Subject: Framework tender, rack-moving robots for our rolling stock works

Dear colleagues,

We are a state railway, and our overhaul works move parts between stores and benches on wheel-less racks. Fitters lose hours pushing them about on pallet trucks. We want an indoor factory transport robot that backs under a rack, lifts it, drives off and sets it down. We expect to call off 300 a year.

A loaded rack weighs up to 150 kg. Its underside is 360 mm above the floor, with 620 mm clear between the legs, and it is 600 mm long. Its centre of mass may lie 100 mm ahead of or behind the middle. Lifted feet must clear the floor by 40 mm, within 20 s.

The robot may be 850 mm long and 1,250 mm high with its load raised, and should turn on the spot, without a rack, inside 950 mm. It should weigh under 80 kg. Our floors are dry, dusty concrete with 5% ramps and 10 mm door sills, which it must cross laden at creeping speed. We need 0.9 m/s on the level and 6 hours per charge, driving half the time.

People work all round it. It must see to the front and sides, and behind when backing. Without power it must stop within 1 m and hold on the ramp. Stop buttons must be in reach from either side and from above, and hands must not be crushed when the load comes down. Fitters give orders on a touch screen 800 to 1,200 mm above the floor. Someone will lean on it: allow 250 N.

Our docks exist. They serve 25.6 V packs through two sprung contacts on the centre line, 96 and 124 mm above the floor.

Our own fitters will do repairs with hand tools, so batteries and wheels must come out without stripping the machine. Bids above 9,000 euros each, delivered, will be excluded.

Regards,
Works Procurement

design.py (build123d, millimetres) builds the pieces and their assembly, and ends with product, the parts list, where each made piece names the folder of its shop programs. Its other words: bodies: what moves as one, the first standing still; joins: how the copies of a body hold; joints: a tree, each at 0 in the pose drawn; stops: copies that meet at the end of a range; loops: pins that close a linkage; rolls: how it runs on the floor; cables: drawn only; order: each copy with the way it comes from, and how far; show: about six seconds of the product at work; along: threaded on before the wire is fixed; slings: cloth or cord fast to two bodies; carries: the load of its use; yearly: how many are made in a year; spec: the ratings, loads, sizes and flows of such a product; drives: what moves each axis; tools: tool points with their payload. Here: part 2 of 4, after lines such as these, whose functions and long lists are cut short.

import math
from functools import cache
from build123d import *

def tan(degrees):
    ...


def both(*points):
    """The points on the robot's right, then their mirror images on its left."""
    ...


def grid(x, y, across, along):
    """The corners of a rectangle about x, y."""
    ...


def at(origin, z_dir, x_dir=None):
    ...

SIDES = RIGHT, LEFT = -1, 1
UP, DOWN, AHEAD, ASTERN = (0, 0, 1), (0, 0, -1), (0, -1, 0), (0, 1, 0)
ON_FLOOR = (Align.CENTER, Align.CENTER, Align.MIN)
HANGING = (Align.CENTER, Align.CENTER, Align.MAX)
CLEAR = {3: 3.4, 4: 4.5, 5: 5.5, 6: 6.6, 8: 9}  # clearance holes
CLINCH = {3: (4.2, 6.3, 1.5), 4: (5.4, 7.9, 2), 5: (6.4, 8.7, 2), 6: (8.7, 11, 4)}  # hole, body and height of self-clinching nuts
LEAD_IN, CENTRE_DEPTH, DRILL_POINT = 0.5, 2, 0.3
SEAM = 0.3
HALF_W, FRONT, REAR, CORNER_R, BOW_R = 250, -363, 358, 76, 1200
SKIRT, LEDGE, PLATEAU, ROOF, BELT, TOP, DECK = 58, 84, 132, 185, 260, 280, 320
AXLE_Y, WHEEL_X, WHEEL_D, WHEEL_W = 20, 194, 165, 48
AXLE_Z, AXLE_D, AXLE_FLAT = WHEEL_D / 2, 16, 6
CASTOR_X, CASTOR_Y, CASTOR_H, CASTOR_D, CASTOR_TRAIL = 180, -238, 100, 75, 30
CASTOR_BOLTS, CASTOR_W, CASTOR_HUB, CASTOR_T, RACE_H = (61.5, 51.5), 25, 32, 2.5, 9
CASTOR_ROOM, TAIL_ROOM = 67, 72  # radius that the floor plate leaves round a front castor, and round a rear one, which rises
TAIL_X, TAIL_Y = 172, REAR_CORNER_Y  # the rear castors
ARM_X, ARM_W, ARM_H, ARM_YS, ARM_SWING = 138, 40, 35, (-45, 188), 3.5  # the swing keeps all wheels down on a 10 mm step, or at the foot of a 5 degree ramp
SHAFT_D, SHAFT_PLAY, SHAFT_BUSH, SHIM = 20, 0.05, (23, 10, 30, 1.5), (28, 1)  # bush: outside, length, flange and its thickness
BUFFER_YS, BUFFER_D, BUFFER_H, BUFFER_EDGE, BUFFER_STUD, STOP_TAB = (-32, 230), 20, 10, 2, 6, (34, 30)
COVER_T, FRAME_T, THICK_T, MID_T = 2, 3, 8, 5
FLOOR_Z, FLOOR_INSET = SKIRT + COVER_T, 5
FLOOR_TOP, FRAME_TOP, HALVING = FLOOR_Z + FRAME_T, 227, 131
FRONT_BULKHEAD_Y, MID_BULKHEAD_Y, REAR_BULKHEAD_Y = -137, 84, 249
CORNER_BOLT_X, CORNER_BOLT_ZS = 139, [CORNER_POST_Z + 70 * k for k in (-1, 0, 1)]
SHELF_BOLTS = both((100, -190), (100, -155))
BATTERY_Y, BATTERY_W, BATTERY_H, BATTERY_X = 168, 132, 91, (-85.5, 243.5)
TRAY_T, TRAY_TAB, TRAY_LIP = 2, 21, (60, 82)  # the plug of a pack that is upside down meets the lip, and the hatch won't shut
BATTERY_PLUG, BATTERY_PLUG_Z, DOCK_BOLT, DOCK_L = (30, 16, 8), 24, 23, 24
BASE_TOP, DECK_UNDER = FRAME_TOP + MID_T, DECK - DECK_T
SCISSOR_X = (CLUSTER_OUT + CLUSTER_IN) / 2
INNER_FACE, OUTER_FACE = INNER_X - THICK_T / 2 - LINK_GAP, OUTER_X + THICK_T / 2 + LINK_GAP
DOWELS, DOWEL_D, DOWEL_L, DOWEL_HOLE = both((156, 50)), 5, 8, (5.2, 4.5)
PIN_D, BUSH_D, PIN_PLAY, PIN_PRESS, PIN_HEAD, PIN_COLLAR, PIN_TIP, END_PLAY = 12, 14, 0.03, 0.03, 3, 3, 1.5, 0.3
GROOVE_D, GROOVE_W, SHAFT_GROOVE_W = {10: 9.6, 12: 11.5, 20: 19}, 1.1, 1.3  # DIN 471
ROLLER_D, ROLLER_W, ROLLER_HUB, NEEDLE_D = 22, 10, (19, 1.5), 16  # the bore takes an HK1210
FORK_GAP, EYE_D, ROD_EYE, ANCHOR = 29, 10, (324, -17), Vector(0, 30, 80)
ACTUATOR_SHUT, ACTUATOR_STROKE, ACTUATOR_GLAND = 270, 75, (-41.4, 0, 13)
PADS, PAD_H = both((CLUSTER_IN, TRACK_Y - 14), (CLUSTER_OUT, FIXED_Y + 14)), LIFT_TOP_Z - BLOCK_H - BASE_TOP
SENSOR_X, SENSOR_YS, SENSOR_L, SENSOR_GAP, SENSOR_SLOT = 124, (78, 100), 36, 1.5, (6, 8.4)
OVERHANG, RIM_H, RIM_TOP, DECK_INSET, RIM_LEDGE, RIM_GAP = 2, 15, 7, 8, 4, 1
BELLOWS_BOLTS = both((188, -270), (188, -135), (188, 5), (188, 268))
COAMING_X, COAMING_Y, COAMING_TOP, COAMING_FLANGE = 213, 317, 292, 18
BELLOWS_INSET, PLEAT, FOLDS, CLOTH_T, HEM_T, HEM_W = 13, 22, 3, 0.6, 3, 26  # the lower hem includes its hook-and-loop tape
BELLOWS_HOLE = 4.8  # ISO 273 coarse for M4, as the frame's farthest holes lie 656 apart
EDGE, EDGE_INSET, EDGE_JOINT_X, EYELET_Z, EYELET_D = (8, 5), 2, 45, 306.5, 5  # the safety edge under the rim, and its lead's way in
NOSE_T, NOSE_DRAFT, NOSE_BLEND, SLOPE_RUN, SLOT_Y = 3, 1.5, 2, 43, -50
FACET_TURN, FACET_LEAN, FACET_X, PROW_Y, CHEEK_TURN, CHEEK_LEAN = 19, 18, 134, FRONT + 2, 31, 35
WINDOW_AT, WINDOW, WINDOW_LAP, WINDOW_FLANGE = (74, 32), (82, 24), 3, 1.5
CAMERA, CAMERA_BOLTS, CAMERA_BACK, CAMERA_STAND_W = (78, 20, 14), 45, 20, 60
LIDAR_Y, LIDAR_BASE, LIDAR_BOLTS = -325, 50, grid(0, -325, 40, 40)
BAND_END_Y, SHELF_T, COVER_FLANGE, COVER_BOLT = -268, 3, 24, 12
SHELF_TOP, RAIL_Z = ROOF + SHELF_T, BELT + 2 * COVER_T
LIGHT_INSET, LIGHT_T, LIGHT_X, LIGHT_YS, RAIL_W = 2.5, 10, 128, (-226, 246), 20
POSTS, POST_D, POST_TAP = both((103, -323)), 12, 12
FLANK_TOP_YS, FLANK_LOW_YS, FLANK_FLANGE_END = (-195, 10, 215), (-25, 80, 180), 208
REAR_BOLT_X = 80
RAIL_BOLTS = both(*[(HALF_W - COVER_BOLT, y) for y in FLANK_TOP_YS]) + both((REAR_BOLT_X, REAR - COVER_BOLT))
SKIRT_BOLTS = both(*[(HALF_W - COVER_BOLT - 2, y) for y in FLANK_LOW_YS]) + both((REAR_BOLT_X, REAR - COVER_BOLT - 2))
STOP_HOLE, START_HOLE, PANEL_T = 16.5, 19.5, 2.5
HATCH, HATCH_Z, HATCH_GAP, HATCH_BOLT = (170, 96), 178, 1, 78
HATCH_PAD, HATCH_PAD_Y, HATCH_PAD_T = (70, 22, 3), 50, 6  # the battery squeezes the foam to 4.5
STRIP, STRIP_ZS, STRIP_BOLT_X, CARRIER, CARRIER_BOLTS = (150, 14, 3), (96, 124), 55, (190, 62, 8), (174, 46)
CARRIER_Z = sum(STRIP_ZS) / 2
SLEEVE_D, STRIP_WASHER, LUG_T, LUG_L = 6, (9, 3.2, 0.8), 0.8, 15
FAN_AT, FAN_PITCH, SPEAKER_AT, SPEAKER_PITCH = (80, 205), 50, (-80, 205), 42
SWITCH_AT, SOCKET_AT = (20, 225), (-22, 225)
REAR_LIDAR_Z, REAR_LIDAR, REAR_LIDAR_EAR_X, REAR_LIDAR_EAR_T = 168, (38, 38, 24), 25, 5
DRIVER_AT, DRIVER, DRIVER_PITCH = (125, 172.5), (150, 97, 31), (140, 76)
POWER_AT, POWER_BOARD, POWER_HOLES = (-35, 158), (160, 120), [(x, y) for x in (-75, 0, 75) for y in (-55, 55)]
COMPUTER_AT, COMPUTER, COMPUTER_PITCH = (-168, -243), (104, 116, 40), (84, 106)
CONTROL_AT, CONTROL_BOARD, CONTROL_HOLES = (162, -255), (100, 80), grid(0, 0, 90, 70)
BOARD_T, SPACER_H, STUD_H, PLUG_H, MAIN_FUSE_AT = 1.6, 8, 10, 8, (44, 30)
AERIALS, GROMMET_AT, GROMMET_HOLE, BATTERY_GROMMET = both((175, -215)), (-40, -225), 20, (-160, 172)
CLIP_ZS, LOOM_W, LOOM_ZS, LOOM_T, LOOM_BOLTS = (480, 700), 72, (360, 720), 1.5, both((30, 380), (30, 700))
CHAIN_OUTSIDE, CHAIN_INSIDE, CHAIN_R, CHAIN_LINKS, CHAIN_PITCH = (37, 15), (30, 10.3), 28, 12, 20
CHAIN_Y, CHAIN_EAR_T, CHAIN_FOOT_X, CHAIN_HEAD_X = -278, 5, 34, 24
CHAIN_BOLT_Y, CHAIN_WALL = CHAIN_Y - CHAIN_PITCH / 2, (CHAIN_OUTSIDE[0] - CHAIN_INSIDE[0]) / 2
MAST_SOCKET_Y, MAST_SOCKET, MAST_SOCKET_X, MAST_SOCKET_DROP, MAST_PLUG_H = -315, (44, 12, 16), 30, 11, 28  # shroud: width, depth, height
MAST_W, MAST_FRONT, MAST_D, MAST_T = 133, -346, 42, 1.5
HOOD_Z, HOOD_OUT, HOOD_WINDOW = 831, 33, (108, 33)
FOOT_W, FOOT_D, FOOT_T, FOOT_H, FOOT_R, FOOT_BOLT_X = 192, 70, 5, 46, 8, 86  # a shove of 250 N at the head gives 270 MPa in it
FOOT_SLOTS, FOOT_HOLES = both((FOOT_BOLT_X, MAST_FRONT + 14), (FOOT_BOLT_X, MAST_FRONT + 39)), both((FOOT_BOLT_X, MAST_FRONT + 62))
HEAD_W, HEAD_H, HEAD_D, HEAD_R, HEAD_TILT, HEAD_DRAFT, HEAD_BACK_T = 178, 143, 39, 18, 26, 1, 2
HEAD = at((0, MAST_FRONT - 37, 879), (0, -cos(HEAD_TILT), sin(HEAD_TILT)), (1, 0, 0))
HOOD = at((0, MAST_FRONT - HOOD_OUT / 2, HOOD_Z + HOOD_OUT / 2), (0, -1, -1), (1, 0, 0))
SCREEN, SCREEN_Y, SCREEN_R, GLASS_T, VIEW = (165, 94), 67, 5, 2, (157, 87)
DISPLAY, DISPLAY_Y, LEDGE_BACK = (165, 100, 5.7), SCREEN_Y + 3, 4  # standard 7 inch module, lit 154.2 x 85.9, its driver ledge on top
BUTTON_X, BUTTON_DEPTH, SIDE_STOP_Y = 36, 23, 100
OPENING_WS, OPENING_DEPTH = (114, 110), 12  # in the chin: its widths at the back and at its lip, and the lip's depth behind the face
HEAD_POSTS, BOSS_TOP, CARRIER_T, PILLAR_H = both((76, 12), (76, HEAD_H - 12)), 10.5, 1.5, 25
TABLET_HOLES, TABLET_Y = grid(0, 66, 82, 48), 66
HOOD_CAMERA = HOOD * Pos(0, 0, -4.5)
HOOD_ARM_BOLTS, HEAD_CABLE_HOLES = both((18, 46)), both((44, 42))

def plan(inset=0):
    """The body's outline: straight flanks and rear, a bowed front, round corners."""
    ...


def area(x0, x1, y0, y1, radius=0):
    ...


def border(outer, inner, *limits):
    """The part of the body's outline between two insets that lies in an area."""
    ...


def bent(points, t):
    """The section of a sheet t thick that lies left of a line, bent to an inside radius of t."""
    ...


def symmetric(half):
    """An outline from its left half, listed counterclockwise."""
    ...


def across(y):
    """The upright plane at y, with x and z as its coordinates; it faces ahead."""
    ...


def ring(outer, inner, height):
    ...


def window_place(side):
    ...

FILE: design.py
def stand_place(side):
    """Where the back of a nose camera meets the floor plate; +y points into the robot."""
    back = (window_place(side) * Pos(0, 0, -CAMERA_BACK)).position
    return Pos(back.X, back.Y, FLOOR_TOP) * Rot(0, 0, side * FACET_TURN) * Pos(0, -(back.Z - FLOOR_TOP) * tan(FACET_LEAN))


STAND_BOLTS = [(-18, 18), (18, 18)]


def camera_foot_bolts():
    return [tuple((stand_place(side) * Pos(*p)).position)[:2] for side in SIDES for p in STAND_BOLTS]


def make_camera_stand():
    camera = stand_place(LEFT).inverse() * window_place(LEFT) * Pos(0, 0, -CAMERA_BACK)
    high = (camera * Pos(0, CAMERA[1] / 2 - 2)).position
    with BuildPart() as stand:
        with BuildSketch(Plane.YZ):
            add(bent([(high.Y, high.Z), (0, 0), (28, 0)], FRAME_T))
        extrude(amount=CAMERA_STAND_W / 2, both=True)
        with Locations(*STAND_BOLTS):
            Hole(CLINCH[4][0] / 2, FRAME_T)
        with Locations(camera):
            with GridLocations(CAMERA_BOLTS, 0, 2, 1):
                Hole(CLEAR[3] / 2, FRAME_T)
            with Locations((0, CAMERA[1] / 2)):  # for the camera's plug
                Box(18, 34, 4 * FRAME_T, mode=Mode.SUBTRACT)
    return stand.part


# ---------------------------------------------------------------- front band, flanks and rear

def make_front_band():
    with BuildPart() as band:
        extrude(border(0, COVER_T, -300, 300, FRONT - 10, BAND_END_Y), BELT - ROOF, dir=UP)
    return band.part


def make_front_shelf():
    with BuildPart() as shelf:
        with BuildSketch():
            add(plan(COVER_T))
            add(area(-300, 300, SLOT_Y, 400), mode=Mode.SUBTRACT)
            add(area(-192, 192, FRONT_BULKHEAD_Y - 4, 0, 5), mode=Mode.SUBTRACT)
            holes = ((SHELF_BOLTS, CLEAR[5]), (POSTS, CLEAR[4]), (LIDAR_BOLTS, CLEAR[3]), ([(0, LIDAR_Y)], 20), ([GROMMET_AT], GROMMET_HOLE),
                     (grid(*COMPUTER_AT, *COMPUTER_PITCH), 4.2), (control_bolts(), 4.2), (both((CHAIN_FOOT_X, CHAIN_BOLT_Y)), CLINCH[4][0]))
            for points, d in holes:
                with Locations(*points):
                    Circle(d / 2, mode=Mode.SUBTRACT)
        extrude(amount=SHELF_T)
    return shelf.part


def control_bolts():
    return [(CONTROL_AT[0] + x, CONTROL_AT[1] + y) for x, y in CONTROL_HOLES]


def make_shelf_post():
    with BuildPart() as post:
        Cylinder(POST_D / 2, BELT - SHELF_TOP, align=ON_FLOOR)
        chamfer(post.edges().filter_by(GeomType.CIRCLE), LEAD_IN)
        with Locations(at((0, 0, 0), DOWN), (0, 0, BELT - SHELF_TOP)):
            Hole(2, POST_TAP)
            Hole(1.65, POST_TAP + 2)
    return post.part


@cache
def flank():
    """The left flank before its openings are cut; it wraps round the rear corner."""
    inner = HALF_W - COVER_FLANGE
    with BuildPart() as cover:
        with BuildSketch(Plane.XY.offset(SKIRT)):
            add(border(0, COVER_T, LIGHT_X + SEAM, 300, BAND_END_Y + SEAM, 400))
        extrude(amount=BELT - SKIRT)
        with BuildSketch(Plane.YZ.offset(HALF_W)):
            add(area(FRONT, SLOT_Y, 0, ROOF))  # the lidar's slot
            add(area(SLOT_Y, FLANK_FLANGE_END, 0, SKIRT + 2 * COVER_T))
            add(area(FLANK_FLANGE_END, FLANK_FLANGE_END + COVER_T, 0, SKIRT + 2.5 * COVER_T))  # bend relief
        extrude(amount=-COVER_T, mode=Mode.SUBTRACT)
        with BuildSketch(across(FLANK_FLANGE_END)):
            add(bent([(inner, SKIRT), (HALF_W, SKIRT), (HALF_W, SKIRT + 10)], COVER_T))
        extrude(amount=FLANK_FLANGE_END - SLOT_Y)
        with BuildSketch(across(LIGHT_YS[1] - SEAM)):
            add(bent([(HALF_W, RAIL_Z - 10), (HALF_W, RAIL_Z), (inner, RAIL_Z)], COVER_T))
        extrude(amount=LIGHT_YS[1] - LIGHT_YS[0] - 2 * SEAM)
        with Locations(*[(x, y, RAIL_Z) for x, y in RAIL_BOLTS if x > inner]):
            Hole(CLINCH[4][0] / 2, COVER_T)
        with Locations(*[(x, y, FLOOR_Z) for x, y in SKIRT_BOLTS if x > inner]):
            Hole(CLEAR[4] / 2, COVER_T)
        with Locations(*[at((CORNER_BOLT_X, REAR, z), ASTERN) for z in CORNER_BOLT_ZS]):  # its end is screwed to the corner post
            Hole(CLEAR[4] / 2, COVER_T)
    return cover.part


def make_left_flank():
    with BuildPart() as cover:
        add(flank())
        with BuildSketch(Plane.YZ.offset(HALF_W)):
            with Locations((BATTERY_Y, HATCH_Z)):
                RectangleRounded(HATCH[0] + 2 * HATCH_GAP, HATCH[1] + 2 * HATCH_GAP, 3 + HATCH_GAP)
        extrude(amount=-COVER_T, mode=Mode.SUBTRACT)
    return cover.part


def make_right_flank():
    with BuildPart() as cover:
        add(mirror(flank(), Plane.YZ, mode=Mode.PRIVATE))
    return cover.part


def make_battery_hatch():
    with BuildPart() as hatch:
        with BuildSketch():
            RectangleRounded(*HATCH, 3)
        extrude(amount=COVER_T)
        with Locations(*both((HATCH_BOLT, 0, COVER_T))):
            CounterSinkHole(CLEAR[3] / 2, 3.36, counter_sink_angle=90)
    return hatch.part


def make_hatch_pad():
    with BuildPart() as pad:
        with BuildSketch():
            RectangleRounded(*HATCH_PAD)
        extrude(amount=HATCH_PAD_T)
    return pad.part


def make_rear_panel():
    """Its outer face is y = 0. Its top only sits on the tips of the rail's screws: with the two screws under it out, it drops off and bares the fuses."""
    with BuildPart() as panel:
        with BuildSketch(Plane.YZ):
            add(bent([(-COVER_FLANGE, SKIRT), (0, SKIRT), (0, RAIL_Z), (-COVER_FLANGE, RAIL_Z)], COVER_T))
        extrude(amount=LIGHT_X - SEAM, both=True)
        with BuildSketch(across(0)):
            with Locations((0, CARRIER_Z)):
                RectangleRounded(STRIP[0] + 10, STRIP_ZS[1] - STRIP_ZS[0] + STRIP[1] + 10, 5)
            with Locations(*grid(0, CARRIER_Z, *CARRIER_BOLTS)):
                Circle(CLEAR[4] / 2)
            with Locations(FAN_AT):
                with GridLocations(0, 7, 1, 6):
                    SlotOverall(40, 4.5)
            with Locations(SPEAKER_AT):
                with GridLocations(0, 6, 1, 5):
                    SlotOverall(30, 3)
            with Locations(*grid(*FAN_AT, FAN_PITCH, FAN_PITCH), *grid(*SPEAKER_AT, SPEAKER_PITCH, SPEAKER_PITCH)):
                Circle(CLEAR[4] / 2)
            with Locations(SWITCH_AT):
                Rectangle(28.5, 22)  # cut-out of a 31 x 25 rocker switch
            with Locations(SOCKET_AT):
                Circle(8.1)  # M16 socket
            with Locations((0, REAR_LIDAR_Z)):
                RectangleRounded(REAR_LIDAR[0] + 2 * SEAM, REAR_LIDAR[1] + 2 * SEAM, 3 + SEAM)
            with Locations(*both((REAR_LIDAR_EAR_X, REAR_LIDAR_Z))):
                Circle(CLEAR[3] / 2)
        extrude(amount=COVER_T, mode=Mode.SUBTRACT)
        with BuildSketch(Plane.XY.offset(SKIRT)):  # the castors swivel past its lower flange
            with Locations(*both((TAIL_X, TAIL_Y - REAR))):
                Circle(TAIL_ROOM)
        extrude(amount=COVER_T, mode=Mode.SUBTRACT)
        with Locations(*[(x, y - REAR, RAIL_Z) for x, y in RAIL_BOLTS[-2:]]):
            Hole(2.5, COVER_T)
        with Locations(*[(x, y - REAR, FLOOR_Z) for x, y in SKIRT_BOLTS[-2:]]):
            Hole(CLEAR[4] / 2, COVER_T)
    return panel.part


def make_strip_carrier():
    with BuildPart() as carrier:
        with BuildSketch():
            RectangleRounded(*CARRIER[:2], 5)
            with GridLocations(*CARRIER_BOLTS, 2, 2):
                Circle(2, mode=Mode.SUBTRACT)
            with GridLocations(2 * STRIP_BOLT_X, STRIP_ZS[1] - STRIP_ZS[0], 2, 2):  # brass sleeves take the strips' screw force, so that the plastic bears none
                Circle(SLEEVE_D / 2 + 0.1, mode=Mode.SUBTRACT)
        extrude(amount=-CARRIER[2])
    return carrier.part


def make_charging_strip():
    with BuildPart() as strip:
        with BuildSketch():
            RectangleRounded(*STRIP[:2], 3)
        extrude(amount=STRIP[2])
        with Locations(*both((STRIP_BOLT_X, 0, STRIP[2]))):
            CounterSinkHole(CLEAR[3] / 2, 3.36, counter_sink_angle=90)
    return strip.part


# ---------------------------------------------------------------- light band

def rail(length, bolts, d):
    with BuildPart() as bar:
        Box(length - 2 * SEAM, RAIL_W, TOP - RAIL_Z, align=(Align.CENTER, Align.MIN, Align.MIN))
        with Locations(*[(x, COVER_BOLT - LIGHT_INSET) for x in bolts]):
            Hole(d / 2)
    return bar.part


RAIL_Y = sum(LIGHT_YS) / 2


def make_side_rail():
    return rail(LIGHT_YS[1] - LIGHT_YS[0], [y - RAIL_Y for y in FLANK_TOP_YS], CLEAR[4])


def make_rear_rail():
    return rail(2 * LIGHT_X, (-REAR_BOLT_X, REAR_BOLT_X), 4)


def make_front_rail():
    with BuildPart() as bar:
        with BuildSketch() as outline:
            add(border(LIGHT_INSET, LIGHT_INSET + 14, SEAM - LIGHT_X, LIGHT_X - SEAM, FRONT, 0))
            for x, y in POSTS:
                add(area(x - 8, x + 8, y - 25, y))
                with Locations((x, y)):
                    Circle(8)
            fillet([v for v in outline.vertices() if v.Y < POSTS[0][1] - 5 and abs(v.X) < LIGHT_X - 5], 6)
            with Locations(*POSTS):
                Circle(CLEAR[4] / 2, mode=Mode.SUBTRACT)
        extrude(amount=TOP - BELT)
    return bar.part


def corner_bar(outer, thick, y0, y1, height, short=0):
    """A bar round a left corner, level about z = 0, so that it also serves the right one when turned over."""
    with BuildPart() as bar:
        extrude(border(outer, outer + thick, LIGHT_X + short, 300, y0, y1), height / 2, both=True)
    return bar.part


def make_front_diffuser():
    return corner_bar(LIGHT_INSET, LIGHT_T, FRONT, LIGHT_YS[0], TOP - BELT)


def make_rear_diffuser():
    return corner_bar(LIGHT_INSET, LIGHT_T, LIGHT_YS[1], REAR, TOP - BELT)


# ---------------------------------------------------------------- mast and head

def in_head(up, depth):
    """y and z of a point that lies so far up the head's face and so far behind it."""
    return tuple((HEAD * Pos(0, up, -depth)).position)[1:]


HEAD_CHIN = -1  # the mast's top edge clears the head by this
HOOD_Y = MAST_FRONT - HOOD_OUT
HOOD_TOP = in_head(HEAD_CHIN, 0)[1] - (HOOD_Y + MAST_T - in_head(HEAD_CHIN, 0)[0]) * tan(HEAD_TILT)
MAST_REAR = MAST_FRONT + MAST_D
MAST_TOP = in_head(0, HEAD_D)[1] + (MAST_REAR - 2 * MAST_T - in_head(0, HEAD_D)[0]) / tan(HEAD_TILT)
HOOD_LINE = [(HOOD_Y, HOOD_TOP), (HOOD_Y, HOOD_Z + HOOD_OUT), (MAST_FRONT, HOOD_Z), (MAST_FRONT, DECK)]


def make_mast_front():
    with BuildPart() as front:
        with BuildSketch(Plane.YZ):
            add(bent(HOOD_LINE, MAST_T))
        extrude(amount=MAST_W / 2, both=True)
        with BuildSketch(Plane(HOOD)):
            RectangleRounded(*HOOD_WINDOW, 3)
        extrude(amount=-MAST_T, mode=Mode.SUBTRACT)
    return front.part


def make_mast_back():
    half = MAST_W / 2
    with BuildPart() as channel:
        with BuildSketch(Plane.XY.offset(DECK)):
            add(bent([(half, HOOD_Y), (half, MAST_REAR), (-half, MAST_REAR), (-half, HOOD_Y)], MAST_T))
        extrude(amount=MAST_TOP - DECK)
        with BuildSketch(Plane.YZ):  # its sides follow the hood and the head
            Polygon(*[(y + MAST_T / 2, z) for y, z in HOOD_LINE[::-1]], (HOOD_Y + MAST_T, HOOD_TOP), in_head(HEAD_CHIN, HEAD_D),
                    (MAST_REAR - 2 * MAST_T, MAST_TOP), (HOOD_Y - 10, MAST_TOP), (HOOD_Y - 10, DECK), align=None)
            add(bent(HOOD_LINE, MAST_T))
        extrude(amount=MAST_W, both=True, mode=Mode.SUBTRACT)
        with Locations(*[at((x, MAST_REAR, z), ASTERN) for x, z in LOOM_BOLTS]):  # for the loom's strip
            Hole(CLEAR[3] / 2, MAST_T)
    return channel.part


def make_loom_strip():
    """The mast's leads are clipped to it on the bench; it slides in from the foot, and is screwed on from outside. Its y is the height in the robot."""
    with BuildPart() as strip:
        with BuildSketch():
            add(area(-LOOM_W / 2, LOOM_W / 2, *LOOM_ZS, 5))
            with Locations(*LOOM_BOLTS):
                Circle(CLINCH[3][0] / 2, mode=Mode.SUBTRACT)
        extrude(amount=LOOM_T)
    return strip.part


def make_mast_foot():
    """Two tabs are folded up out of its notch and welded to the mast's sides."""
    half = MAST_W / 2
    with BuildPart() as foot:
        with BuildSketch():
            add(area(-FOOT_W / 2, FOOT_W / 2, MAST_FRONT, MAST_FRONT + FOOT_D, FOOT_R))
            add(area(-half - 2 * FOOT_T, half + 2 * FOOT_T, MAST_FRONT, MAST_REAR + FOOT_T), mode=Mode.SUBTRACT)
        extrude(amount=FOOT_T)
        with BuildSketch(across(MAST_REAR)):
            add(bent([(half, FOOT_H), (half, 0), (half + 3 * FOOT_T, 0)], FOOT_T))
            mirror(about=Plane.YZ)
        extrude(amount=MAST_D)
        with BuildSketch():
            with Locations(*FOOT_SLOTS):
                SlotOverall(8, CLEAR[5])
            with Locations(*FOOT_HOLES):
                Circle(CLEAR[4] / 2)
        extrude(amount=FOOT_T, mode=Mode.SUBTRACT)
    return foot.part


def make_hood_window():
    with BuildPart() as window:
        with BuildSketch():
            RectangleRounded(HOOD_WINDOW[0] - SEAM, HOOD_WINDOW[1] - SEAM, 3)
        extrude(amount=-MAST_T)
        with BuildSketch(Plane.XY.offset(-MAST_T)):
            RectangleRounded(HOOD_WINDOW[0] + 2 * WINDOW_LAP, HOOD_WINDOW[1] + 2 * WINDOW_LAP, 3 + WINDOW_LAP)
        extrude(amount=-WINDOW_FLANGE)
    return window.part


def head_outline(inset, depth=0):
    """The head's section so far behind its face."""
    inset -= depth * tan(HEAD_DRAFT)
    return area(inset - HEAD_W / 2, HEAD_W / 2 - inset, inset, HEAD_H - inset, HEAD_R - inset)


def button_place(side):
    return Pos(side * BUTTON_X, HEAD_H, 0) * Rot(HEAD_DRAFT - 90, 0, 0) * Pos(0, BUTTON_DEPTH)


def stop_places():
    """One on each side of the head, and one on its top."""
    return [Pos(side * HEAD_W / 2, SIDE_STOP_Y, 0) * Rot(0, 0, -90 * side) * Rot(HEAD_DRAFT - 90, 0, 0) * Pos(0, BUTTON_DEPTH)
            for side in SIDES] + [button_place(RIGHT)]


def head_solid():
    with BuildPart() as solid:
        extrude(head_outline(0), -HEAD_D, taper=-HEAD_DRAFT)
        fillet(solid.edges().group_by(Axis.Z)[-1], 1.5)
    return solid.part


def head_opening():
    """The way through the chin, to the hood."""
    with BuildPart() as opening:
        with BuildSketch(across(PANEL_T + 3)) as outline:
            add(symmetric([(OPENING_WS[0] / 2, -HEAD_D - 1), (OPENING_WS[1] / 2, -OPENING_DEPTH)]))
            fillet(outline.vertices().group_by(Axis.Y)[-1], 3)
        extrude(amount=10)
    return opening.part


def make_head_bezel(drilled=True):
    """Its face is z = 0, and y runs up it from the chin."""
    with BuildPart() as bezel:
        add(head_solid())
        with BuildSketch(Plane.XY.offset(-PANEL_T)):
            add(head_outline(PANEL_T, PANEL_T))
        extrude(amount=-HEAD_D, taper=-HEAD_DRAFT, mode=Mode.SUBTRACT)
        fillet(bezel.edges().filter_by_position(Axis.Z, -PANEL_T - 0.1, -PANEL_T + 0.1), 1)
        with BuildSketch(Plane.XY.offset(-PANEL_T)):  # ledge: the glass is taped on its front, and the display on its back
            with Locations((0, SCREEN_Y)):
                RectangleRounded(SCREEN[0] + 4, SCREEN[1] + 4, SCREEN_R + 2)
        extrude(amount=PANEL_T - LEDGE_BACK)
        fillet(bezel.edges(Select.LAST).group_by(Axis.Z)[-1], 0.7)
        with BuildSketch():
            with Locations((0, SCREEN_Y)):
                RectangleRounded(SCREEN[0] + 2 * SEAM, SCREEN[1] + 2 * SEAM, SCREEN_R + SEAM)
        extrude(amount=-GLASS_T, mode=Mode.SUBTRACT)
        with BuildSketch():
            with Locations((0, SCREEN_Y)):
                RectangleRounded(*VIEW, 1)
        extrude(amount=-BOSS_TOP, mode=Mode.SUBTRACT)
        with BuildSketch(Plane.XY.offset(-GLASS_T)):  # for the glass's ribbon
            add(area(-8, 8, SCREEN_Y - SCREEN[1] / 2 - 3, SCREEN_Y, 1))
        extrude(amount=GLASS_T - BOSS_TOP, mode=Mode.SUBTRACT)
        with BuildSketch(Plane.XY.offset(-PANEL_T)):
            with Locations(*HEAD_POSTS):
                Circle(3.9)
        extrude(amount=PANEL_T - BOSS_TOP, taper=HEAD_DRAFT)
        fillet(bezel.edges(Select.LAST).group_by(Axis.Z)[-1], 1)
        with Locations(*[at((x, y, -BOSS_TOP), DOWN) for x, y in HEAD_POSTS]):
            Hole(2, BOSS_TOP - PANEL_T)
        add(head_opening(), mode=Mode.SUBTRACT)
        if drilled:
            for place, d in [(place, STOP_HOLE) for place in stop_places()] + [(button_place(side), START_HOLE) for side in (0, LEFT)]:
                with Locations(place):
                    Hole(d / 2, PANEL_T + 1)
    return bezel.part


def make_head_back():
    with BuildPart() as back:
        with BuildSketch(Plane.XY.offset(-HEAD_D)):
            add(head_outline(PANEL_T + SEAM, HEAD_D - HEAD_BACK_T))
            add(area(-59, 59, -10, 19, 4), mode=Mode.SUBTRACT)
            for points, d in ((HEAD_POSTS, CLEAR[3]), (HOOD_ARM_BOLTS, CLINCH[3][0]), (HEAD_CABLE_HOLES, 24)):
                with Locations(*points):
                    Circle(d / 2, mode=Mode.SUBTRACT)
        extrude(amount=HEAD_BACK_T)
    return back.part


def make_screen_carrier():
    with BuildPart() as carrier:
        with BuildSketch():
            add(area(-82, 82, 7, HEAD_H - 7, 8))
            add(area(-62, 62, 102, 160, 6), mode=Mode.SUBTRACT)
            add(area(-62, 62, -20, 30, 6), mode=Mode.SUBTRACT)
            add(area(-25, 25, 52, 80, 6), mode=Mode.SUBTRACT)
            for points, d in ((HEAD_POSTS, CLEAR[3]), (TABLET_HOLES, 4.2)):
                with Locations(*points):
                    Circle(d / 2, mode=Mode.SUBTRACT)
        extrude(amount=-CARRIER_T)
    return carrier.part


def make_hood_arm():
    """In the head's coordinates: one leg lies on the head's back, and the hood camera hangs under the other."""
    camera_top = HEAD.inverse() * HOOD_CAMERA * Pos(0, CAMERA[1] / 2) * Rot(-90, 0, 0)
    tip, way, back = (camera_top * Pos(0, 1)).position, Plane(camera_top).y_dir, HEAD_BACK_T - HEAD_D
    knee = tip + way * ((back - tip.Z) / way.Z)
    with BuildPart() as arm:
        with BuildSketch(Plane.YZ):
            add(bent([(tip.Y, tip.Z), (knee.Y, back), (HOOD_ARM_BOLTS[0][1] + 8, back)], COVER_T))
        extrude(amount=CAMERA_STAND_W / 2, both=True)
        with Locations(*[(x, y, back) for x, y in HOOD_ARM_BOLTS]):
            Cylinder(CLEAR[3] / 2, COVER_T, align=ON_FLOOR, mode=Mode.SUBTRACT)
        with Locations(camera_top * Pos(0, CAMERA[2] / 2, COVER_T)):
            with GridLocations(CAMERA_BOLTS, 0, 2, 1):
                Hole(CLEAR[3] / 2, COVER_T)
    return arm.part


# ---------------------------------------------------------------- circuit boards

def board(size, holes, pegs=()):
    with BuildPart() as pcb:
        with BuildSketch():
            RectangleRounded(*size, 3)
            with Locations(*holes):
                Circle(1.6, mode=Mode.SUBTRACT)
            for peg in pegs:
                with Locations(peg):
                    Circle(1.2, mode=Mode.SUBTRACT)
        extrude(amount=BOARD_T)
    return pcb.part


def make_power_board():
    return board(POWER_BOARD, POWER_HOLES, [MAIN_FUSE_AT])


def make_control_board():
    return board(CONTROL_BOARD, CONTROL_HOLES)


# ---------------------------------------------------------------- standard parts

HEADS = {"ISO4762": {3: (5.5, 3, 2.5), 4: (7, 4, 3), 6: (10, 6, 5), 8: (13, 8, 6)},  # diameter, height, key
         "ISO7380": {3: (5.7, 1.65, 2), 4: (7.6, 2.2, 2.5), 5: (9.5, 2.75, 3), 8: (14, 4.4, 5)},
         "ISO10642": {3: (6.72, 1.86, 2), 4: (8.96, 2.48, 2.5), 5: (11.2, 3.1, 3)}}

SCREWS = {"Castor screw": ("ISO7380", 8, 12), "Clamp screw": ("ISO4762", 8, 25), "Tie screw": ("ISO10642", 4, 10), "Foot screw": ("ISO7380", 5, 12),
          "Base screw": ("ISO4762", 6, 12), "Block screw": ("ISO10642", 5, 12), "Deck screw": ("ISO10642", 5, 20),
          "M5 screw": ("ISO7380", 5, 10), "Strip screw": ("ISO10642", 3, 20), "Keeper screw": ("ISO4762", 4, 5),
          "Flush screw": ("ISO10642", 3, 6), "M4 screw": ("ISO7380", 4, 8), "Long M4 screw": ("ISO7380", 4, 10),
          "Rail screw": ("ISO7380", 4, 25), "Post screw": ("ISO7380", 4, 30), "M3 screw": ("ISO7380", 3, 6),
          "Track screw": ("ISO4762", 6, 55), "Shaft screw": ("ISO7380", 5, 16)}


@cache
def make_screw(name):
    standard, d, length = SCREWS[name]
    head, high, key = HEADS[standard][d]
    outline, top = {"ISO4762": ([(d / 2, 0), (head / 2, 0), (head / 2, high - 0.4), (head / 2 - 0.4, high)], high),
                    "ISO7380": ([(d / 2, 0), (head / 2, 0), (head / 2, 0.2 * high), (0.4 * head, 0.7 * high), (0.25 * head, high)], high),
                    "ISO10642": ([(d / 2, -high), (head / 2, 0)], 0)}[standard]
    with BuildPart() as screw:
        with BuildSketch(Plane.XZ):
            Polygon((0, -length), (0.4 * d, -length), (d / 2, 0.1 * d - length), *outline, (0, top), align=None)
        revolve(axis=Axis.Z)
        with BuildSketch(Plane.XY.offset(top)):
            RegularPolygon(key / 2, 6, major_radius=False)
        extrude(amount=-0.6 * high, mode=Mode.SUBTRACT)
    return screw.part


@cache
def make_nut(d, flats, height):
    with BuildPart() as nut:
        with BuildSketch():
            RegularPolygon(flats / 2, 6, major_radius=False)
            Circle(d / 2, mode=Mode.SUBTRACT)
        extrude(amount=height)
    return nut.part


def make_lock_nut():
    with BuildPart() as nut:
        add(make_nut(3, 5.5, 2.4))
        with Locations((0, 0, 2.4)):
            Cone(2.6, 2.2, 1.6, align=ON_FLOOR)
        Hole(1.5)
    return nut.part


def make_dowel():
    with BuildPart() as dowel:
        Cylinder(DOWEL_D / 2, DOWEL_L, align=ON_FLOOR)
        chamfer(dowel.edges().filter_by(GeomType.CIRCLE), LEAD_IN)
    return dowel.part


def make_ring_terminal():
    """Its palm lies on z = 0, and its barrel points to +x."""
    palm, barrel = 6.5, 4
    with BuildPart() as lug:
        with BuildSketch():
            Circle(palm / 2)
            add(area(0, LUG_L - 6, -barrel / 2, barrel / 2))
            Circle(1.6, mode=Mode.SUBTRACT)
        extrude(amount=LUG_T)
        with BuildSketch(Plane.YZ.offset(LUG_L)):
            with Locations((0, barrel / 2 + 0.1)):
                Circle(barrel / 2)
                Circle(1.2, mode=Mode.SUBTRACT)
        extrude(amount=-7)
    return lug.part


@cache
def make_clinch_nut(d):
    hole, body, height = CLINCH[d]
    with BuildPart() as nut:
        Cylinder(body / 2, height, align=ON_FLOOR)
        Cylinder(hole / 2, 0.9, align=HANGING)
        Hole(d / 2)
    return nut.part


def make_insert(d, length):
    with BuildPart() as insert:
        Cylinder(d / 2 + 0.5, length, align=HANGING)
        Hole(d / 2)
    return insert.part


def make_pillar(height):
    """A hexagon standoff, M3 male and female."""
    flats, stud, undercut = 5.5, 6, 0.75
    with BuildPart() as pillar:
        Cylinder(0.59 * flats, height, align=ON_FLOOR)
        chamfer(pillar.edges().filter_by(GeomType.CIRCLE), 0.08 * flats)
        with BuildSketch():
            RegularPolygon(flats / 2, 6, major_radius=False, rotation=30)
        extrude(amount=height, mode=Mode.INTERSECT)
        with Locations((0, 0, height)):
            Cylinder(1.5, stud, align=HANGING, mode=Mode.SUBTRACT)
        Cylinder(1.5 - 0.65 / 2, undercut, align=HANGING)
        with Locations((0, 0, -undercut)):
            Cylinder(1.5, stud - undercut, align=HANGING)
        chamfer(pillar.edges().group_by(Axis.Z)[0], 0.3)
    return pillar.part


def flanged_bush(bore, outside, length, flange, flange_t):
    with BuildPart() as bush:
        Cylinder(outside / 2, length, align=HANGING)
        chamfer(bush.edges().sort_by(Axis.Z)[0], 0.3)
        Cylinder(flange / 2, flange_t, align=ON_FLOOR)
        Hole(bore / 2)
    return bush.part


def make_bush():
    return flanged_bush(PIN_D, BUSH_D, 8, 20, 1)


def make_shaft_bush():
    return flanged_bush(SHAFT_D, *SHAFT_BUSH)


def make_needle_cup():
    with BuildPart() as cup:
        Cylinder(NEEDLE_D / 2, ROLLER_W)
        fillet(cup.edges().filter_by(GeomType.CIRCLE), 0.4)
        Cylinder(NEEDLE_D / 2 - 0.5, ROLLER_W - 1, mode=Mode.SUBTRACT)
        Cylinder(PIN_D / 2 + 0.3, ROLLER_W, mode=Mode.SUBTRACT)  # the lips keep the cage in
    return cup.part


def make_needles():
    needle = 1.5
    middle = (PIN_D + needle) / 2
    with BuildPart() as needles:
        Cylinder(middle + needle / 4, ROLLER_W - 1.2)  # the cage
        Cylinder(middle - needle / 5, ROLLER_W - 1, mode=Mode.SUBTRACT)
        with PolarLocations(middle, 22):
            Cylinder(needle / 2 - 0.01, ROLLER_W - 2.2)
    return needles.part


@cache
def make_circlip(d):
    """DIN 471, sprung into its groove."""
    thick, lug, back, hole, wide, gap = {10: (1, 3.3, 1.8, 1.5, 3, 2.4), 12: (1, 3.3, 1.8, 1.7, 3.4, 3.3), 20: (1.2, 4, 2.6, 2, 4, 4.5)}[d]
    inner, apart = GROOVE_D[d] / 2, (gap + wide) / 2
    with BuildPart() as clip:
        with BuildSketch() as flat:
            with Locations((0, 0.2 * back)):
                Circle(inner + 0.8 * back)
            with Locations(*both((apart, -0.6 * inner))):
                Rectangle(wide, inner + lug, align=(Align.CENTER, Align.MAX))
            Circle(inner + lug, mode=Mode.INTERSECT)
            Circle(inner, mode=Mode.SUBTRACT)
            Rectangle(gap, inner + 2 * lug, align=(Align.CENTER, Align.MAX), mode=Mode.SUBTRACT)
            fillet(flat.vertices(), 0.15 * back)
            with Locations(*both((apart, -math.sqrt((inner + lug - hole) ** 2 - apart ** 2)))):  # for the pliers
                Circle(hole / 2, mode=Mode.SUBTRACT)
        extrude(amount=thick)
    return clip.part


def make_grommet():
    flange, lip, bore = 24, 2.5, 15
    with BuildPart() as grommet:
        with Locations((0, 0, lip / 2), (0, 0, -SHELF_T - lip / 2)):
            Cylinder(flange / 2, lip)
        fillet(grommet.edges().filter_by(GeomType.CIRCLE), 0.4 * lip)
        Cylinder(GROMMET_HOLE / 2, SHELF_T, align=HANGING)
        Hole(bore / 2)
    return grommet.part


def make_cable_clip():
    """Its pad is stuck on at z = 0; the cables lie side by side under its latched bar."""
    with BuildPart() as clip:
        Box(52, 18, 1.9, align=ON_FLOOR)
        with BuildSketch(Plane.XZ):
            add(area(-23, 23, 0, 9, 2))
            add(area(-21, 21, 1.9, 7.1, 1), mode=Mode.SUBTRACT)
        extrude(amount=5, both=True)
    return clip.part


def stud_buffer(d, height, edge):
    with BuildPart() as buffer:
        Cylinder(d / 2, height, align=ON_FLOOR)
        fillet(buffer.edges().sort_by(Axis.Z)[-1], edge)
        Cylinder(3, BUFFER_STUD, align=HANGING)
    return buffer.part


def make_rest_pad():
    return stud_buffer(30, PAD_H, 3)


def make_rocker_buffer():
    return stud_buffer(BUFFER_D, BUFFER_H, BUFFER_EDGE)


# ---------------------------------------------------------------- bought units

HUB_INBOARD = ARM_X + ARM_W / 2 - WHEEL_X
HUB_BEARINGS, RIM_R, BRAKE_R, BRAKE_BACK = (-24, 9), 67, 64, HUB_INBOARD + 1


def make_hub_stator():
    """Hollow axle with a flat, encoder cap, and the wound stator."""
    with BuildPart() as stator:
        with BuildSketch(Plane.XZ):
            Polygon((0, HUB_INBOARD - ARM_W), (AXLE_D / 2, HUB_INBOARD - ARM_W), (AXLE_D / 2, HUB_INBOARD), (22, HUB_INBOARD), (22, -25), (10, -25),
                    (10, -11), (14, -11), (14, -2), (40, -2), (40, -12), (45, -12), (45, 12), (40, 12), (40, 2), (14, 2), (14, 8), (10, 8),
                    (10, 21), (0, 21), align=None)
        revolve(axis=Axis.Z)
        with PolarLocations(52, 27):  # wound teeth
            Box(16, 7.5, 28)
        with Locations((0, -AXLE_FLAT, HUB_INBOARD)):
            Box(AXLE_D, AXLE_D, ARM_W, align=(Align.CENTER, Align.MAX, Align.MAX), mode=Mode.SUBTRACT)
        Cylinder(4.2, 100, align=HANGING, mode=Mode.SUBTRACT)
    return stator.part


def make_hub_brake():
    """Magnet body, springs and lined armature; drawn released, its air gap off the rotor's inner cover."""
    with BuildPart() as brake:
        with BuildSketch(Plane.XZ):
            Polygon((22, BRAKE_BACK), (BRAKE_R - 1, BRAKE_BACK), (BRAKE_R, BRAKE_BACK + 1), (BRAKE_R, -25), (BRAKE_R - 2, -25), (BRAKE_R - 2, -21.3), (38, -21.3),
                    (38, -25), (22, -25), align=None)
        revolve(axis=Axis.Z)
    return brake.part


def make_hub_rotor():
    """Rim with its magnet ring, and both side covers."""
    with BuildPart() as rotor:
        with BuildSketch(Plane.XZ):
            Polygon((21, -24), (28, -24), (34, -21), (RIM_R, -21), (RIM_R, 21), (52, 21), (48, 19.5), (32, 19.5), (26, 25), (0, 25), (0, 22),
                    (21, 22), (21, 9), (25, 9), (25, 16), (64, 16), (64, 14), (61, 14), (61, -14), (64, -14), (64, -17), (25, -17), (25, -12),
                    (21, -12), align=None)
        revolve(axis=Axis.Z)
        with Locations((0, 0, 21)):
            with PolarLocations(60, 6):  # heads of the cover's screws
                Cylinder(3.5, 2, align=ON_FLOOR)
    return rotor.part


def make_hub_bearing():
    return ring(42, 20.05, 12)


def make_tyre():
    with BuildPart() as tyre:
        Cylinder(WHEEL_D / 2, WHEEL_W)
        fillet(tyre.edges().filter_by(GeomType.CIRCLE), 9)
        Hole(RIM_R)
        with Locations((0, 0, -7.5), (0, 0, 5.5)):
            add(ring(WHEEL_D + 2, WHEEL_D - 3, 2), mode=Mode.SUBTRACT)
    return tyre.part


CASTOR_AXLE = -CASTOR_TRAIL, 0, CASTOR_D / 2 - CASTOR_H


def make_castor_plate():
    with BuildPart() as plate:
        Box(77, 67, CASTOR_T, align=HANGING)
        fillet(plate.edges().filter_by(Axis.Z), 2.5 * CASTOR_T)
        with GridLocations(*CASTOR_BOLTS, 2, 2):
            Hole(4.1)
        with Locations(at((0, 0, -CASTOR_T), DOWN)):  # upper ball race
            Cone(18, 23, 0.45 * RACE_H, align=ON_FLOOR)
        floor = 2 * CASTOR_T + RACE_H
        with Locations((0, 0, -floor / 2 - 0.2)):  # king pin, riveted under the fork
            Cylinder(5, floor + 0.4 - CASTOR_T)
        with Locations(at((0, 0, -floor - 0.2), DOWN)):
            Cone(7.4, 4.8, 2.4, align=ON_FLOOR)
        Cylinder(6.4, CASTOR_T, mode=Mode.SUBTRACT)
    return plate.part


def make_castor_fork():
    top = -CASTOR_T - RACE_H
    with BuildPart() as fork:
        with BuildSketch(Plane.YZ):  # a crown and two legs
            with Locations((0, top - CASTOR_H)):
                RectangleRounded(CASTOR_HUB + 2 * CASTOR_T, 2 * CASTOR_H, 2.5 * CASTOR_T)
                RectangleRounded(CASTOR_HUB, 2 * CASTOR_H - 2 * CASTOR_T, 1.5 * CASTOR_T, mode=Mode.SUBTRACT)
        extrude(amount=2 * CASTOR_D, both=True)
        with BuildSketch(Plane.XZ):
            with Locations(CASTOR_AXLE[::2]):
                Circle(10.4)
            with Locations((0, top - RACE_H / 2)):
                Rectangle(50, RACE_H)
            make_hull()
        extrude(amount=CASTOR_D, both=True, mode=Mode.INTERSECT)
        with Locations((0, 0, top)):  # lower ball race
            Cone(25, 23, RACE_H / 2, align=ON_FLOOR)
            Cylinder(5.1, 3 * RACE_H, mode=Mode.SUBTRACT)
        with Locations(at(CASTOR_AXLE, ASTERN)):
            Cylinder(4, CASTOR_HUB + 2 * CASTOR_T + 12.8)
        for side in SIDES:  # the axle bolt's head and nut
            with BuildSketch(Plane(CASTOR_AXLE, (1, 0, 0), (0, side, 0)).offset(CASTOR_HUB / 2 + CASTOR_T)):
                RegularPolygon(6.4, 6, major_radius=False)
            extrude(amount=5.2)
    return fork.part


def make_castor_wheel():
    with BuildPart() as wheel:
        with Locations(at(CASTOR_AXLE, ASTERN)):
            Cylinder(CASTOR_D / 2, CASTOR_W)
            fillet(wheel.edges().filter_by(GeomType.CIRCLE), 4)
            with Locations(*[(0, 0, side * CASTOR_W / 2) for side in SIDES]):  # the rim lies in from the tread
                Cylinder(0.38 * CASTOR_D, 1.5, mode=Mode.SUBTRACT)
                Cylinder(0.33 * CASTOR_D, 15, mode=Mode.SUBTRACT)
            Cylinder(9.2, CASTOR_HUB - 0.4)
            Cylinder(4.1, 2 * CASTOR_HUB, mode=Mode.SUBTRACT)
    return wheel.part


def make_actuator_housing():
    """The rear pin lies along y at the origin; the rod points to +z."""
    low, high, top = 18, 63, ACTUATOR_SHUT - 21.6
    with BuildPart() as housing:
        with BuildSketch(Plane.XY.offset(low)):  # gearbox
            with Locations((-23, 0)):
                SlotCenterToCenter(46, 52)
        extrude(amount=high - low)
        fillet(housing.edges().group_by(Axis.Z)[0] + housing.edges().group_by(Axis.Z)[-1], 2.5)
        with BuildSketch(Plane.XY.offset(45)):  # its joint
            with Locations((-23, 0)):
                SlotCenterToCenter(46, 53)
                SlotCenterToCenter(46, 51, mode=Mode.SUBTRACT)
        extrude(amount=0.6, mode=Mode.SUBTRACT)
        Box(28, 28, low + 2, align=ON_FLOOR)
        Cylinder(14, 28, rotation=(90, 0, 0))
        Cylinder(EYE_D / 2 + 0.1, 56, rotation=(90, 0, 0), mode=Mode.SUBTRACT)
        with Locations((0, 0, -2)):
            Box(56, 6.2, 28, mode=Mode.SUBTRACT)
        with Locations(ACTUATOR_GLAND):
            Cylinder(5, 12)
            Cylinder(2.5, 30)
        with Locations((0, 0, top)):
            Cylinder(19, top - high, align=HANGING)
            Cylinder(20.5, 14, align=HANGING)  # end cap with the wiper
        with Locations((0, 0, high - 2)):
            Cylinder(12.65, ACTUATOR_SHUT, align=ON_FLOOR, mode=Mode.SUBTRACT)
    return housing.part


def make_actuator_motor():
    with BuildPart() as motor:
        with Locations((-46, 0, 63)):
            Cylinder(21, 92, align=ON_FLOOR)
        fillet(motor.edges().sort_by(Axis.Z)[-1], 3)
    return motor.part


def make_actuator_rod():
    """Drawn fully in."""
    with BuildPart() as rod:
        with Locations((0, 0, ACTUATOR_SHUT + 12.5)):
            Cylinder(12.5, ACTUATOR_SHUT - 50.5, align=HANGING)
        chamfer(rod.edges().group_by(Axis.Z)[-1], 2)
        with Locations((0, 0, ACTUATOR_SHUT)):
            Cylinder(EYE_D / 2 + 0.1, 50, rotation=(90, 0, 0), mode=Mode.SUBTRACT)
            with Locations((0, 0, 2)):
                Box(50, 6.2, 25, mode=Mode.SUBTRACT)
    return rod.part


def make_limit_sensor():
    with BuildPart() as sensor:
        Cylinder(4, SENSOR_L, align=HANGING)
        chamfer(sensor.edges().filter_by(GeomType.CIRCLE), LEAD_IN)
    return sensor.part


def bellows_flange():
    with BuildSketch() as flange:
        add(plan(BELLOWS_INSET + 6))
        add(plan(BELLOWS_INSET + PLEAT), mode=Mode.SUBTRACT)
        for x, y in BELLOWS_BOLTS:
            add(area(math.copysign(abs(x) - 8, x), math.copysign(HALF_W - BELLOWS_INSET - 12, x), y - 8, y + 8, 6))
        with Locations(*BELLOWS_BOLTS):
            Circle(BELLOWS_HOLE / 2, mode=Mode.SUBTRACT)
    return flange.sketch


def make_bellows():
    """Folded, as it lies under the lowered deck; it stands on z = 0. Its section is laid out by the inset from the body's outline."""
    high, slant, outer = DECK_UNDER - COAMING_TOP, 2, BELLOWS_INSET
    pitch = (high - 3 - HEM_T - CLOTH_T) / (2 * FOLDS)
    folds = [(outer + PLEAT * (k % 2), HEM_T + CLOTH_T + k * pitch) for k in range(2 * FOLDS + 1)]
    with BuildPart() as bellows:
        with BuildSketch(Plane((0, REAR, 0), AHEAD, (-1, 0, 0))):
            Polygon((outer + HEM_W, 0), (outer, 0), *folds, (outer, high), (outer + 6, high), (outer + 6, high - 3),
                    *[(x + slant, z) for x, z in folds[::-1]], (outer + slant, HEM_T), (outer + HEM_W, HEM_T), align=None)
        sweep(path=plan().wire())
        with Locations(at((EDGE_JOINT_X, FRONT + outer + HEM_W + 2, EYELET_Z - COAMING_TOP), ASTERN)):  # an eyelet in the top fold
            Hole(EYELET_D / 2, HEM_W + 4)
    return bellows.part


def make_safety_edge():
    """A rubber switching strip, stuck on at z = 0; its ends meet at the front, where its lead leaves it."""
    wide, high = EDGE
    with BuildPart() as edge:
        with BuildSketch(Plane((0, REAR, 0), AHEAD, (-1, 0, 0))) as section:
            add(area(EDGE_INSET, EDGE_INSET + wide, -high, 0))
            fillet(section.vertices().group_by(Axis.Y)[0], wide / 4)
        sweep(path=plan().wire())
        with Locations((EDGE_JOINT_X + wide / 2, FRONT, 0)):
            Box(RIM_GAP, 40, 40, mode=Mode.SUBTRACT)
    return edge.part


def make_bellows_frame():
    """The frame that is sewn into the bellows' upper hem."""
    with BuildPart() as frame:
        extrude(bellows_flange(), -COVER_T)
    return frame.part


def chain_end(bolt_x, hole):
    """An end link of the energy chain, which is screwed down by its two ears on z = 0; the leads are tied to it."""
    with BuildPart() as end:
        with BuildSketch():
            RectangleRounded(2 * bolt_x + 10, 12, 3)
            with Locations(*both((bolt_x, 0))):
                Circle(hole / 2, mode=Mode.SUBTRACT)
        extrude(amount=CHAIN_EAR_T)
        Box(CHAIN_OUTSIDE[0], CHAIN_PITCH, CHAIN_OUTSIDE[1], align=ON_FLOOR)
        with Locations((0, 0, CHAIN_OUTSIDE[1] / 2)):
            Box(CHAIN_INSIDE[0], CHAIN_PITCH, CHAIN_INSIDE[1], mode=Mode.SUBTRACT)
    return end.part


def make_chain_foot():
    return chain_end(CHAIN_FOOT_X, CLEAR[4])


def make_chain_head():
    return chain_end(CHAIN_HEAD_X, 4)


def make_mast_socket():
    """Its ears lie under z = 0; the leads leave its housing toward +y, and its keyed shroud stands up through the deck."""
    wide, deep, high = MAST_SOCKET
    with BuildPart() as socket:
        with BuildSketch():
            RectangleRounded(2 * MAST_SOCKET_X + 10, deep, 3)
            with Locations(*both((MAST_SOCKET_X, 0))):
                Circle(2, mode=Mode.SUBTRACT)
        extrude(amount=-CHAIN_EAR_T)
        extrude(area(-wide / 2, wide / 2, -deep / 2, deep / 2 + 6, 3), -MAST_SOCKET_DROP)
        extrude(area(-wide / 2, wide / 2, -deep / 2, deep / 2, 3), high)
        with BuildSketch(Plane.XY.offset(high)):
            Trapezoid(wide - 4, deep - 3.6, 80)
        extrude(amount=-6, mode=Mode.SUBTRACT)
    return socket.part


def make_mast_plug():
    """Its hood stands on z = 0."""
    wide, deep, _ = MAST_SOCKET
    with BuildPart() as plug:
        extrude(area(-wide / 2 - 2, wide / 2 + 2, -deep / 2 - 1, deep / 2 + 1, 3), MAST_PLUG_H)
        with BuildSketch():
            Trapezoid(wide - 4.2, deep - 3.8, 80)
        extrude(amount=-5.5)
    return plug.part


def make_battery():
    with BuildPart() as battery:
        with BuildSketch(Plane.YZ.offset(BATTERY_X[0])):
            add(area(-BATTERY_W / 2, BATTERY_W / 2, 0, BATTERY_H, 5))
        extrude(amount=BATTERY_X[1] - BATTERY_X[0])
        fillet(battery.faces().sort_by(Axis.X)[0].edges(), 3)
        with Locations((BATTERY_X[1], 0, BATTERY_H / 2)):  # a recess, and the bar across it that fingers hook round
            Box(56, 74, 60, mode=Mode.SUBTRACT)
            with Locations((-4.5, 0, 0)):
                Cylinder(4, 74, rotation=(90, 0, 0))
        with Locations((BATTERY_X[0], 0, BATTERY_PLUG_Z)):  # blind-mate plug
            Box(2 * BATTERY_PLUG[2], *BATTERY_PLUG[:2])
    return battery.part


def make_battery_connector():
    """Its flange lies on z = 0; the battery's plug slides into its mouth."""
    wide, high, long = BATTERY_PLUG
    with BuildPart() as connector:
        with BuildSketch():
            RectangleRounded(2 * DOCK_BOLT + 10, high + 8, 4)
            with GridLocations(2 * DOCK_BOLT, 0, 2, 1):
                Circle(1.5, mode=Mode.SUBTRACT)
        extrude(amount=6)
        Box(wide + 6, high + 6, DOCK_L, align=ON_FLOOR)
        Box(wide + 0.4, high + 0.4, long - TRAY_T, align=ON_FLOOR, mode=Mode.SUBTRACT)
        chamfer(connector.faces().sort_by(Axis.Z)[0].inner_wires().sort_by(SortBy.LENGTH)[-1].edges(), 1.5)
    return connector.part


def make_motor_driver():
    with BuildPart() as driver:
        Box(*DRIVER[:2], 2.5, align=ON_FLOOR)
        with GridLocations(*DRIVER_PITCH, 2, 2):
            Hole(CLEAR[4] / 2)
        Box(DRIVER[0] - 22, *DRIVER[1:], align=ON_FLOOR)
        with Locations((0, 12, DRIVER[2])):  # cooling ribs
            with GridLocations(9, 0, 13, 1):
                Box(5, 60, 8, mode=Mode.SUBTRACT)
        with Locations((0, -34, DRIVER[2])):  # sockets: left motor, supply, CAN, right motor
            with GridLocations(30, 0, 4, 1):
                Box(24, 12, 6, align=ON_FLOOR)
    return driver.part


def make_computer():
    with BuildPart() as computer:
        Box(*COMPUTER[:2], 2, align=ON_FLOOR)
        with GridLocations(*COMPUTER_PITCH, 2, 2):
            Hole(CLEAR[3] / 2)
        Box(COMPUTER[0], COMPUTER[1] - 20, COMPUTER[2], align=ON_FLOOR)
        with Locations((0, 0, COMPUTER[2])):  # cooling ribs
            with GridLocations(8, 0, 12, 1):
                Box(4.5, COMPUTER[1], 14, mode=Mode.SUBTRACT)
        with Locations((COMPUTER[0] / 2, 0, 17)):  # sockets
            with GridLocations(0, 15, 1, 6):
                Box(6, 12, 22, mode=Mode.SUBTRACT)
    return computer.part


def make_lidar():
    """It hangs from z = 0."""
    with BuildPart() as lidar:
        with BuildSketch():
            RectangleRounded(LIDAR_BASE, LIDAR_BASE, 3)
        extrude(amount=-13)
        with Locations(*[(x, y - LIDAR_Y) for x, y in LIDAR_BOLTS]):
            Hole(1.5, 6)
        with Locations((0, 0, -13)):
            Cone(22, 23.5, 35, align=HANGING)
        fillet(lidar.edges().sort_by(Axis.Z)[0], 3)
        Cylinder(7, 8, align=ON_FLOOR)  # M12 socket
    return lidar.part


def make_rear_lidar():
    """It looks along +z; its ears lie behind the panel, at z = 0, and its window is flush with the panel's face."""
    wide, high, deep = REAR_LIDAR
    with BuildPart() as lidar:
        with BuildSketch(Plane.XY.offset(COVER_T)):
            RectangleRounded(wide, high, 3)
        extrude(amount=-deep)
        with BuildSketch():
            SlotCenterToCenter(2 * REAR_LIDAR_EAR_X, 10)
            with Locations(*both((REAR_LIDAR_EAR_X, 0))):
                Circle(1.5, mode=Mode.SUBTRACT)
        extrude(amount=-REAR_LIDAR_EAR_T)
        with Locations((0, 7, COVER_T)):  # lens
            Hole(6, 1)
        with Locations((0, -10, COVER_T)):  # the emitters' window
            Box(26, 8, 1, mode=Mode.SUBTRACT)
        with Locations((0, 0, COVER_T - deep)):  # USB socket
            Box(9, 4, 8, mode=Mode.SUBTRACT)
    return lidar.part


def make_depth_camera():
    """It looks along +z from z = 0, and is tapped on its back and on its top."""
    with BuildPart() as camera:
        with BuildSketch():
            SlotOverall(*CAMERA[:2])
        extrude(amount=-CAMERA[2])
        with Locations((-25, 0), (-8, 0), (8, 0), (25, 0)):  # lenses and projector
            Hole(4, 1)
        for side in SIDES:
            with Locations(at((side * CAMERA_BOLTS / 2, 0, -CAMERA[2]), DOWN), at((side * CAMERA_BOLTS / 2, CAMERA[1] / 2, -CAMERA[2] / 2), ASTERN)):
                Hole(1.5, 5)
        with Locations((0, 0, -CAMERA[2])):  # USB socket
            Box(9, 4, 8, mode=Mode.SUBTRACT)
    return camera.part


def make_touchscreen():
    with BuildPart() as screen:
        with BuildSketch():
            RectangleRounded(*SCREEN, SCREEN_R)
        extrude(amount=-GLASS_T)
    return screen.part


def make_display():
    with BuildPart() as display:
        Box(*DISPLAY, align=HANGING)
    return display.part


def make_screen_computer():
    with BuildPart() as computer:
        with Locations((0, TABLET_Y)):
            Box(92, 58, BOARD_T, align=HANGING)
            with Locations((0, 4, -BOARD_T)):  # heat sink
                Box(30, 30, 8, align=HANGING)
            with Locations(*both((40, 0, -BOARD_T))):  # sockets
                Box(12, 26, 7, align=HANGING)
        with Locations(*TABLET_HOLES):
            Hole(1.6)
    return computer.part


def make_stop_body():
    with BuildPart() as body:
        Cylinder(10.5, 4, align=ON_FLOOR)
        Cylinder(8, 9.5, align=HANGING)
        with Locations((0, 0, 4)):
            Hole(6.6, 6)
    return body.part


def make_stop_head():
    with BuildPart() as head:
        with BuildSketch(Plane.XZ) as section:
            Polygon((0, 2), (6.5, 2), (6.5, 7), (11.5, 7), (14.5, 15), (14.5, 19), (0, 19), align=None)
            fillet(section.vertices().sort_by_distance((14.5, 19))[0], 2.5)
        revolve(axis=Axis.Z)
        with Locations((0, 0, 12)):  # finger notches for twisting it free
            with PolarLocations(15.5, 6):
                Cylinder(2, 8, align=ON_FLOOR, mode=Mode.SUBTRACT)
    return head.part


def make_stop_contacts():
    with BuildPart() as contacts:
        Box(20, 20, 6, align=HANGING)
        Box(17.5, 18, 18.5, align=HANGING)
        with GridLocations(8.8, 13, 2, 2):
            Box(2.8, 0.5, 24.5, align=HANGING)
    return contacts.part


def make_start_body():
    with BuildPart() as body:
        Cylinder(11, 3, align=ON_FLOOR)
        Cylinder(9.5, 24, align=HANGING)
        with GridLocations(8, 0, 2, 1):
            Box(0.5, 2.8, 30, align=HANGING)
    return body.part


def make_start_cap():
    with BuildPart() as cap:
        with BuildSketch(Plane.XZ) as section:
            Polygon((0, 3), (8, 3), (8, 5), (13, 7), (13, 10), (0, 10), align=None)
            fillet(section.vertices().sort_by_distance((13, 10))[0], 1.5)
        revolve(axis=Axis.Z)
    return cap.part


def make_main_switch():
    with BuildPart() as switch:
        Box(31, 25, 2.2, align=ON_FLOOR)
        Box(28.2, 21.7, 17, align=HANGING)
        with BuildSketch(Plane.XZ):  # snap wedges and rocker
            Polygon((14, -COVER_T), (14.8, -3.4), (14, -11), align=None)
            mirror(about=Plane.YZ)
        extrude(amount=5, both=True)
        with BuildSketch(Plane.XZ):
            Polygon((-13, 2), (13, 2), (13, 6), (0, 2.8), (-13, 2.6), align=None)
        extrude(amount=10, both=True)
        with GridLocations(10, 11, 2, 2):
            Box(0.8, 6.3, 26, align=HANGING)
    return switch.part


def make_charge_socket():
    """The panel's back is z = 0."""
    with BuildPart() as socket:
        Cylinder(8, 11.5, align=ON_FLOOR)
        Cylinder(9.5, 2.5, align=HANGING)
        Cylinder(8, 7.5, align=HANGING)
        with Locations((0, 0, 11.5)):
            Hole(6.6, 10.5)
        with Locations((0, 0, -12)):
            with PolarLocations(3.8, 3):
                Cylinder(1, 21.5, align=ON_FLOOR)
    return socket.part


def make_fan():
    with BuildPart() as fan:
        with BuildSketch():
            RectangleRounded(60, 60, 4)
            Circle(28.5, mode=Mode.SUBTRACT)
            with GridLocations(FAN_PITCH, FAN_PITCH, 2, 2):
                Circle(2.15, mode=Mode.SUBTRACT)
        extrude(amount=15)
        Cylinder(14.5, 14.5, align=ON_FLOOR)
        with PolarLocations(21, 3):
            Box(17, 3.8, 2.4, align=ON_FLOOR)
        with Locations((0, 0, 8.6)):
            with PolarLocations(20, 7):
                Box(14, 13, 1, rotation=(40, 0, 0))
    return fan.part


def make_speaker():
    with BuildPart() as speaker:
        with BuildSketch():
            RectangleRounded(52, 52, 5)
            with GridLocations(SPEAKER_PITCH, SPEAKER_PITCH, 2, 2):
                Circle(2.15, mode=Mode.SUBTRACT)
        extrude(amount=1.5)
        Cone(24, 15, 16, align=ON_FLOOR)
        Cone(22, 8, 10, align=ON_FLOOR, mode=Mode.SUBTRACT)
        with Locations((0, 0, 16)):
            Cylinder(20, 14, align=ON_FLOOR)
    return speaker.part


def make_aerial():
    with BuildPart() as aerial:
        Box(16, 46, 1.5, align=HANGING)
    return aerial.part


def make_front_led_strip():
    return corner_bar(LIGHT_INSET + LIGHT_T, 2, FRONT, LIGHT_YS[0] - 3, 8, 3)


def make_rear_led_strip():
    return corner_bar(LIGHT_INSET + LIGHT_T, 2, LIGHT_YS[1] + 3, REAR, 8, 3)


# ---------------------------------------------------------------- places

def level(points, z, way=UP):
    return [at((x, y, z), way) for x, y in points]


def sideways(x, y, z, way):
    """+z of the piece points along x, its +y up."""
    return at((x, y, z), (way, 0, 0), (0, way, 0))


def astern(x, z, y=REAR, way=1):
    """On an upright face at the rear, with the piece's +y up."""
    return at((x, y, z), (0, way, 0), (-way, 0, 0))


def block_place(x, y, z):
    """The face that the link runs beside looks to the scissor's plane."""
    side, outer = math.copysign(1, x), abs(x) > SCISSOR_X
    return at((side * (OUTER_FACE if outer else INNER_FACE), y, z), UP if z == BASE_TOP else DOWN, (side if outer else -side, 0, 0))


def on_link(frame, along, x, way):
    """On the axis of a link's hole, at x, with +z along x."""
    place = (frame * Pos(along, 0)).position
    return sideways(x, place.Y, place.Z, way)


CASTORS = both((CASTOR_X, CASTOR_Y)) + both((TAIL_X, TAIL_Y))
WHEELS = [sideways(side * WHEEL_X, AXLE_Y, AXLE_Z, side) for side in SIDES]
CLAMP_Z = AXLE_Z - AXLE_FLAT - THICK_T
BUFFERS = [(y, CASTOR_H + rise) for y, rise in zip(BUFFER_YS, (0, THICK_T))]
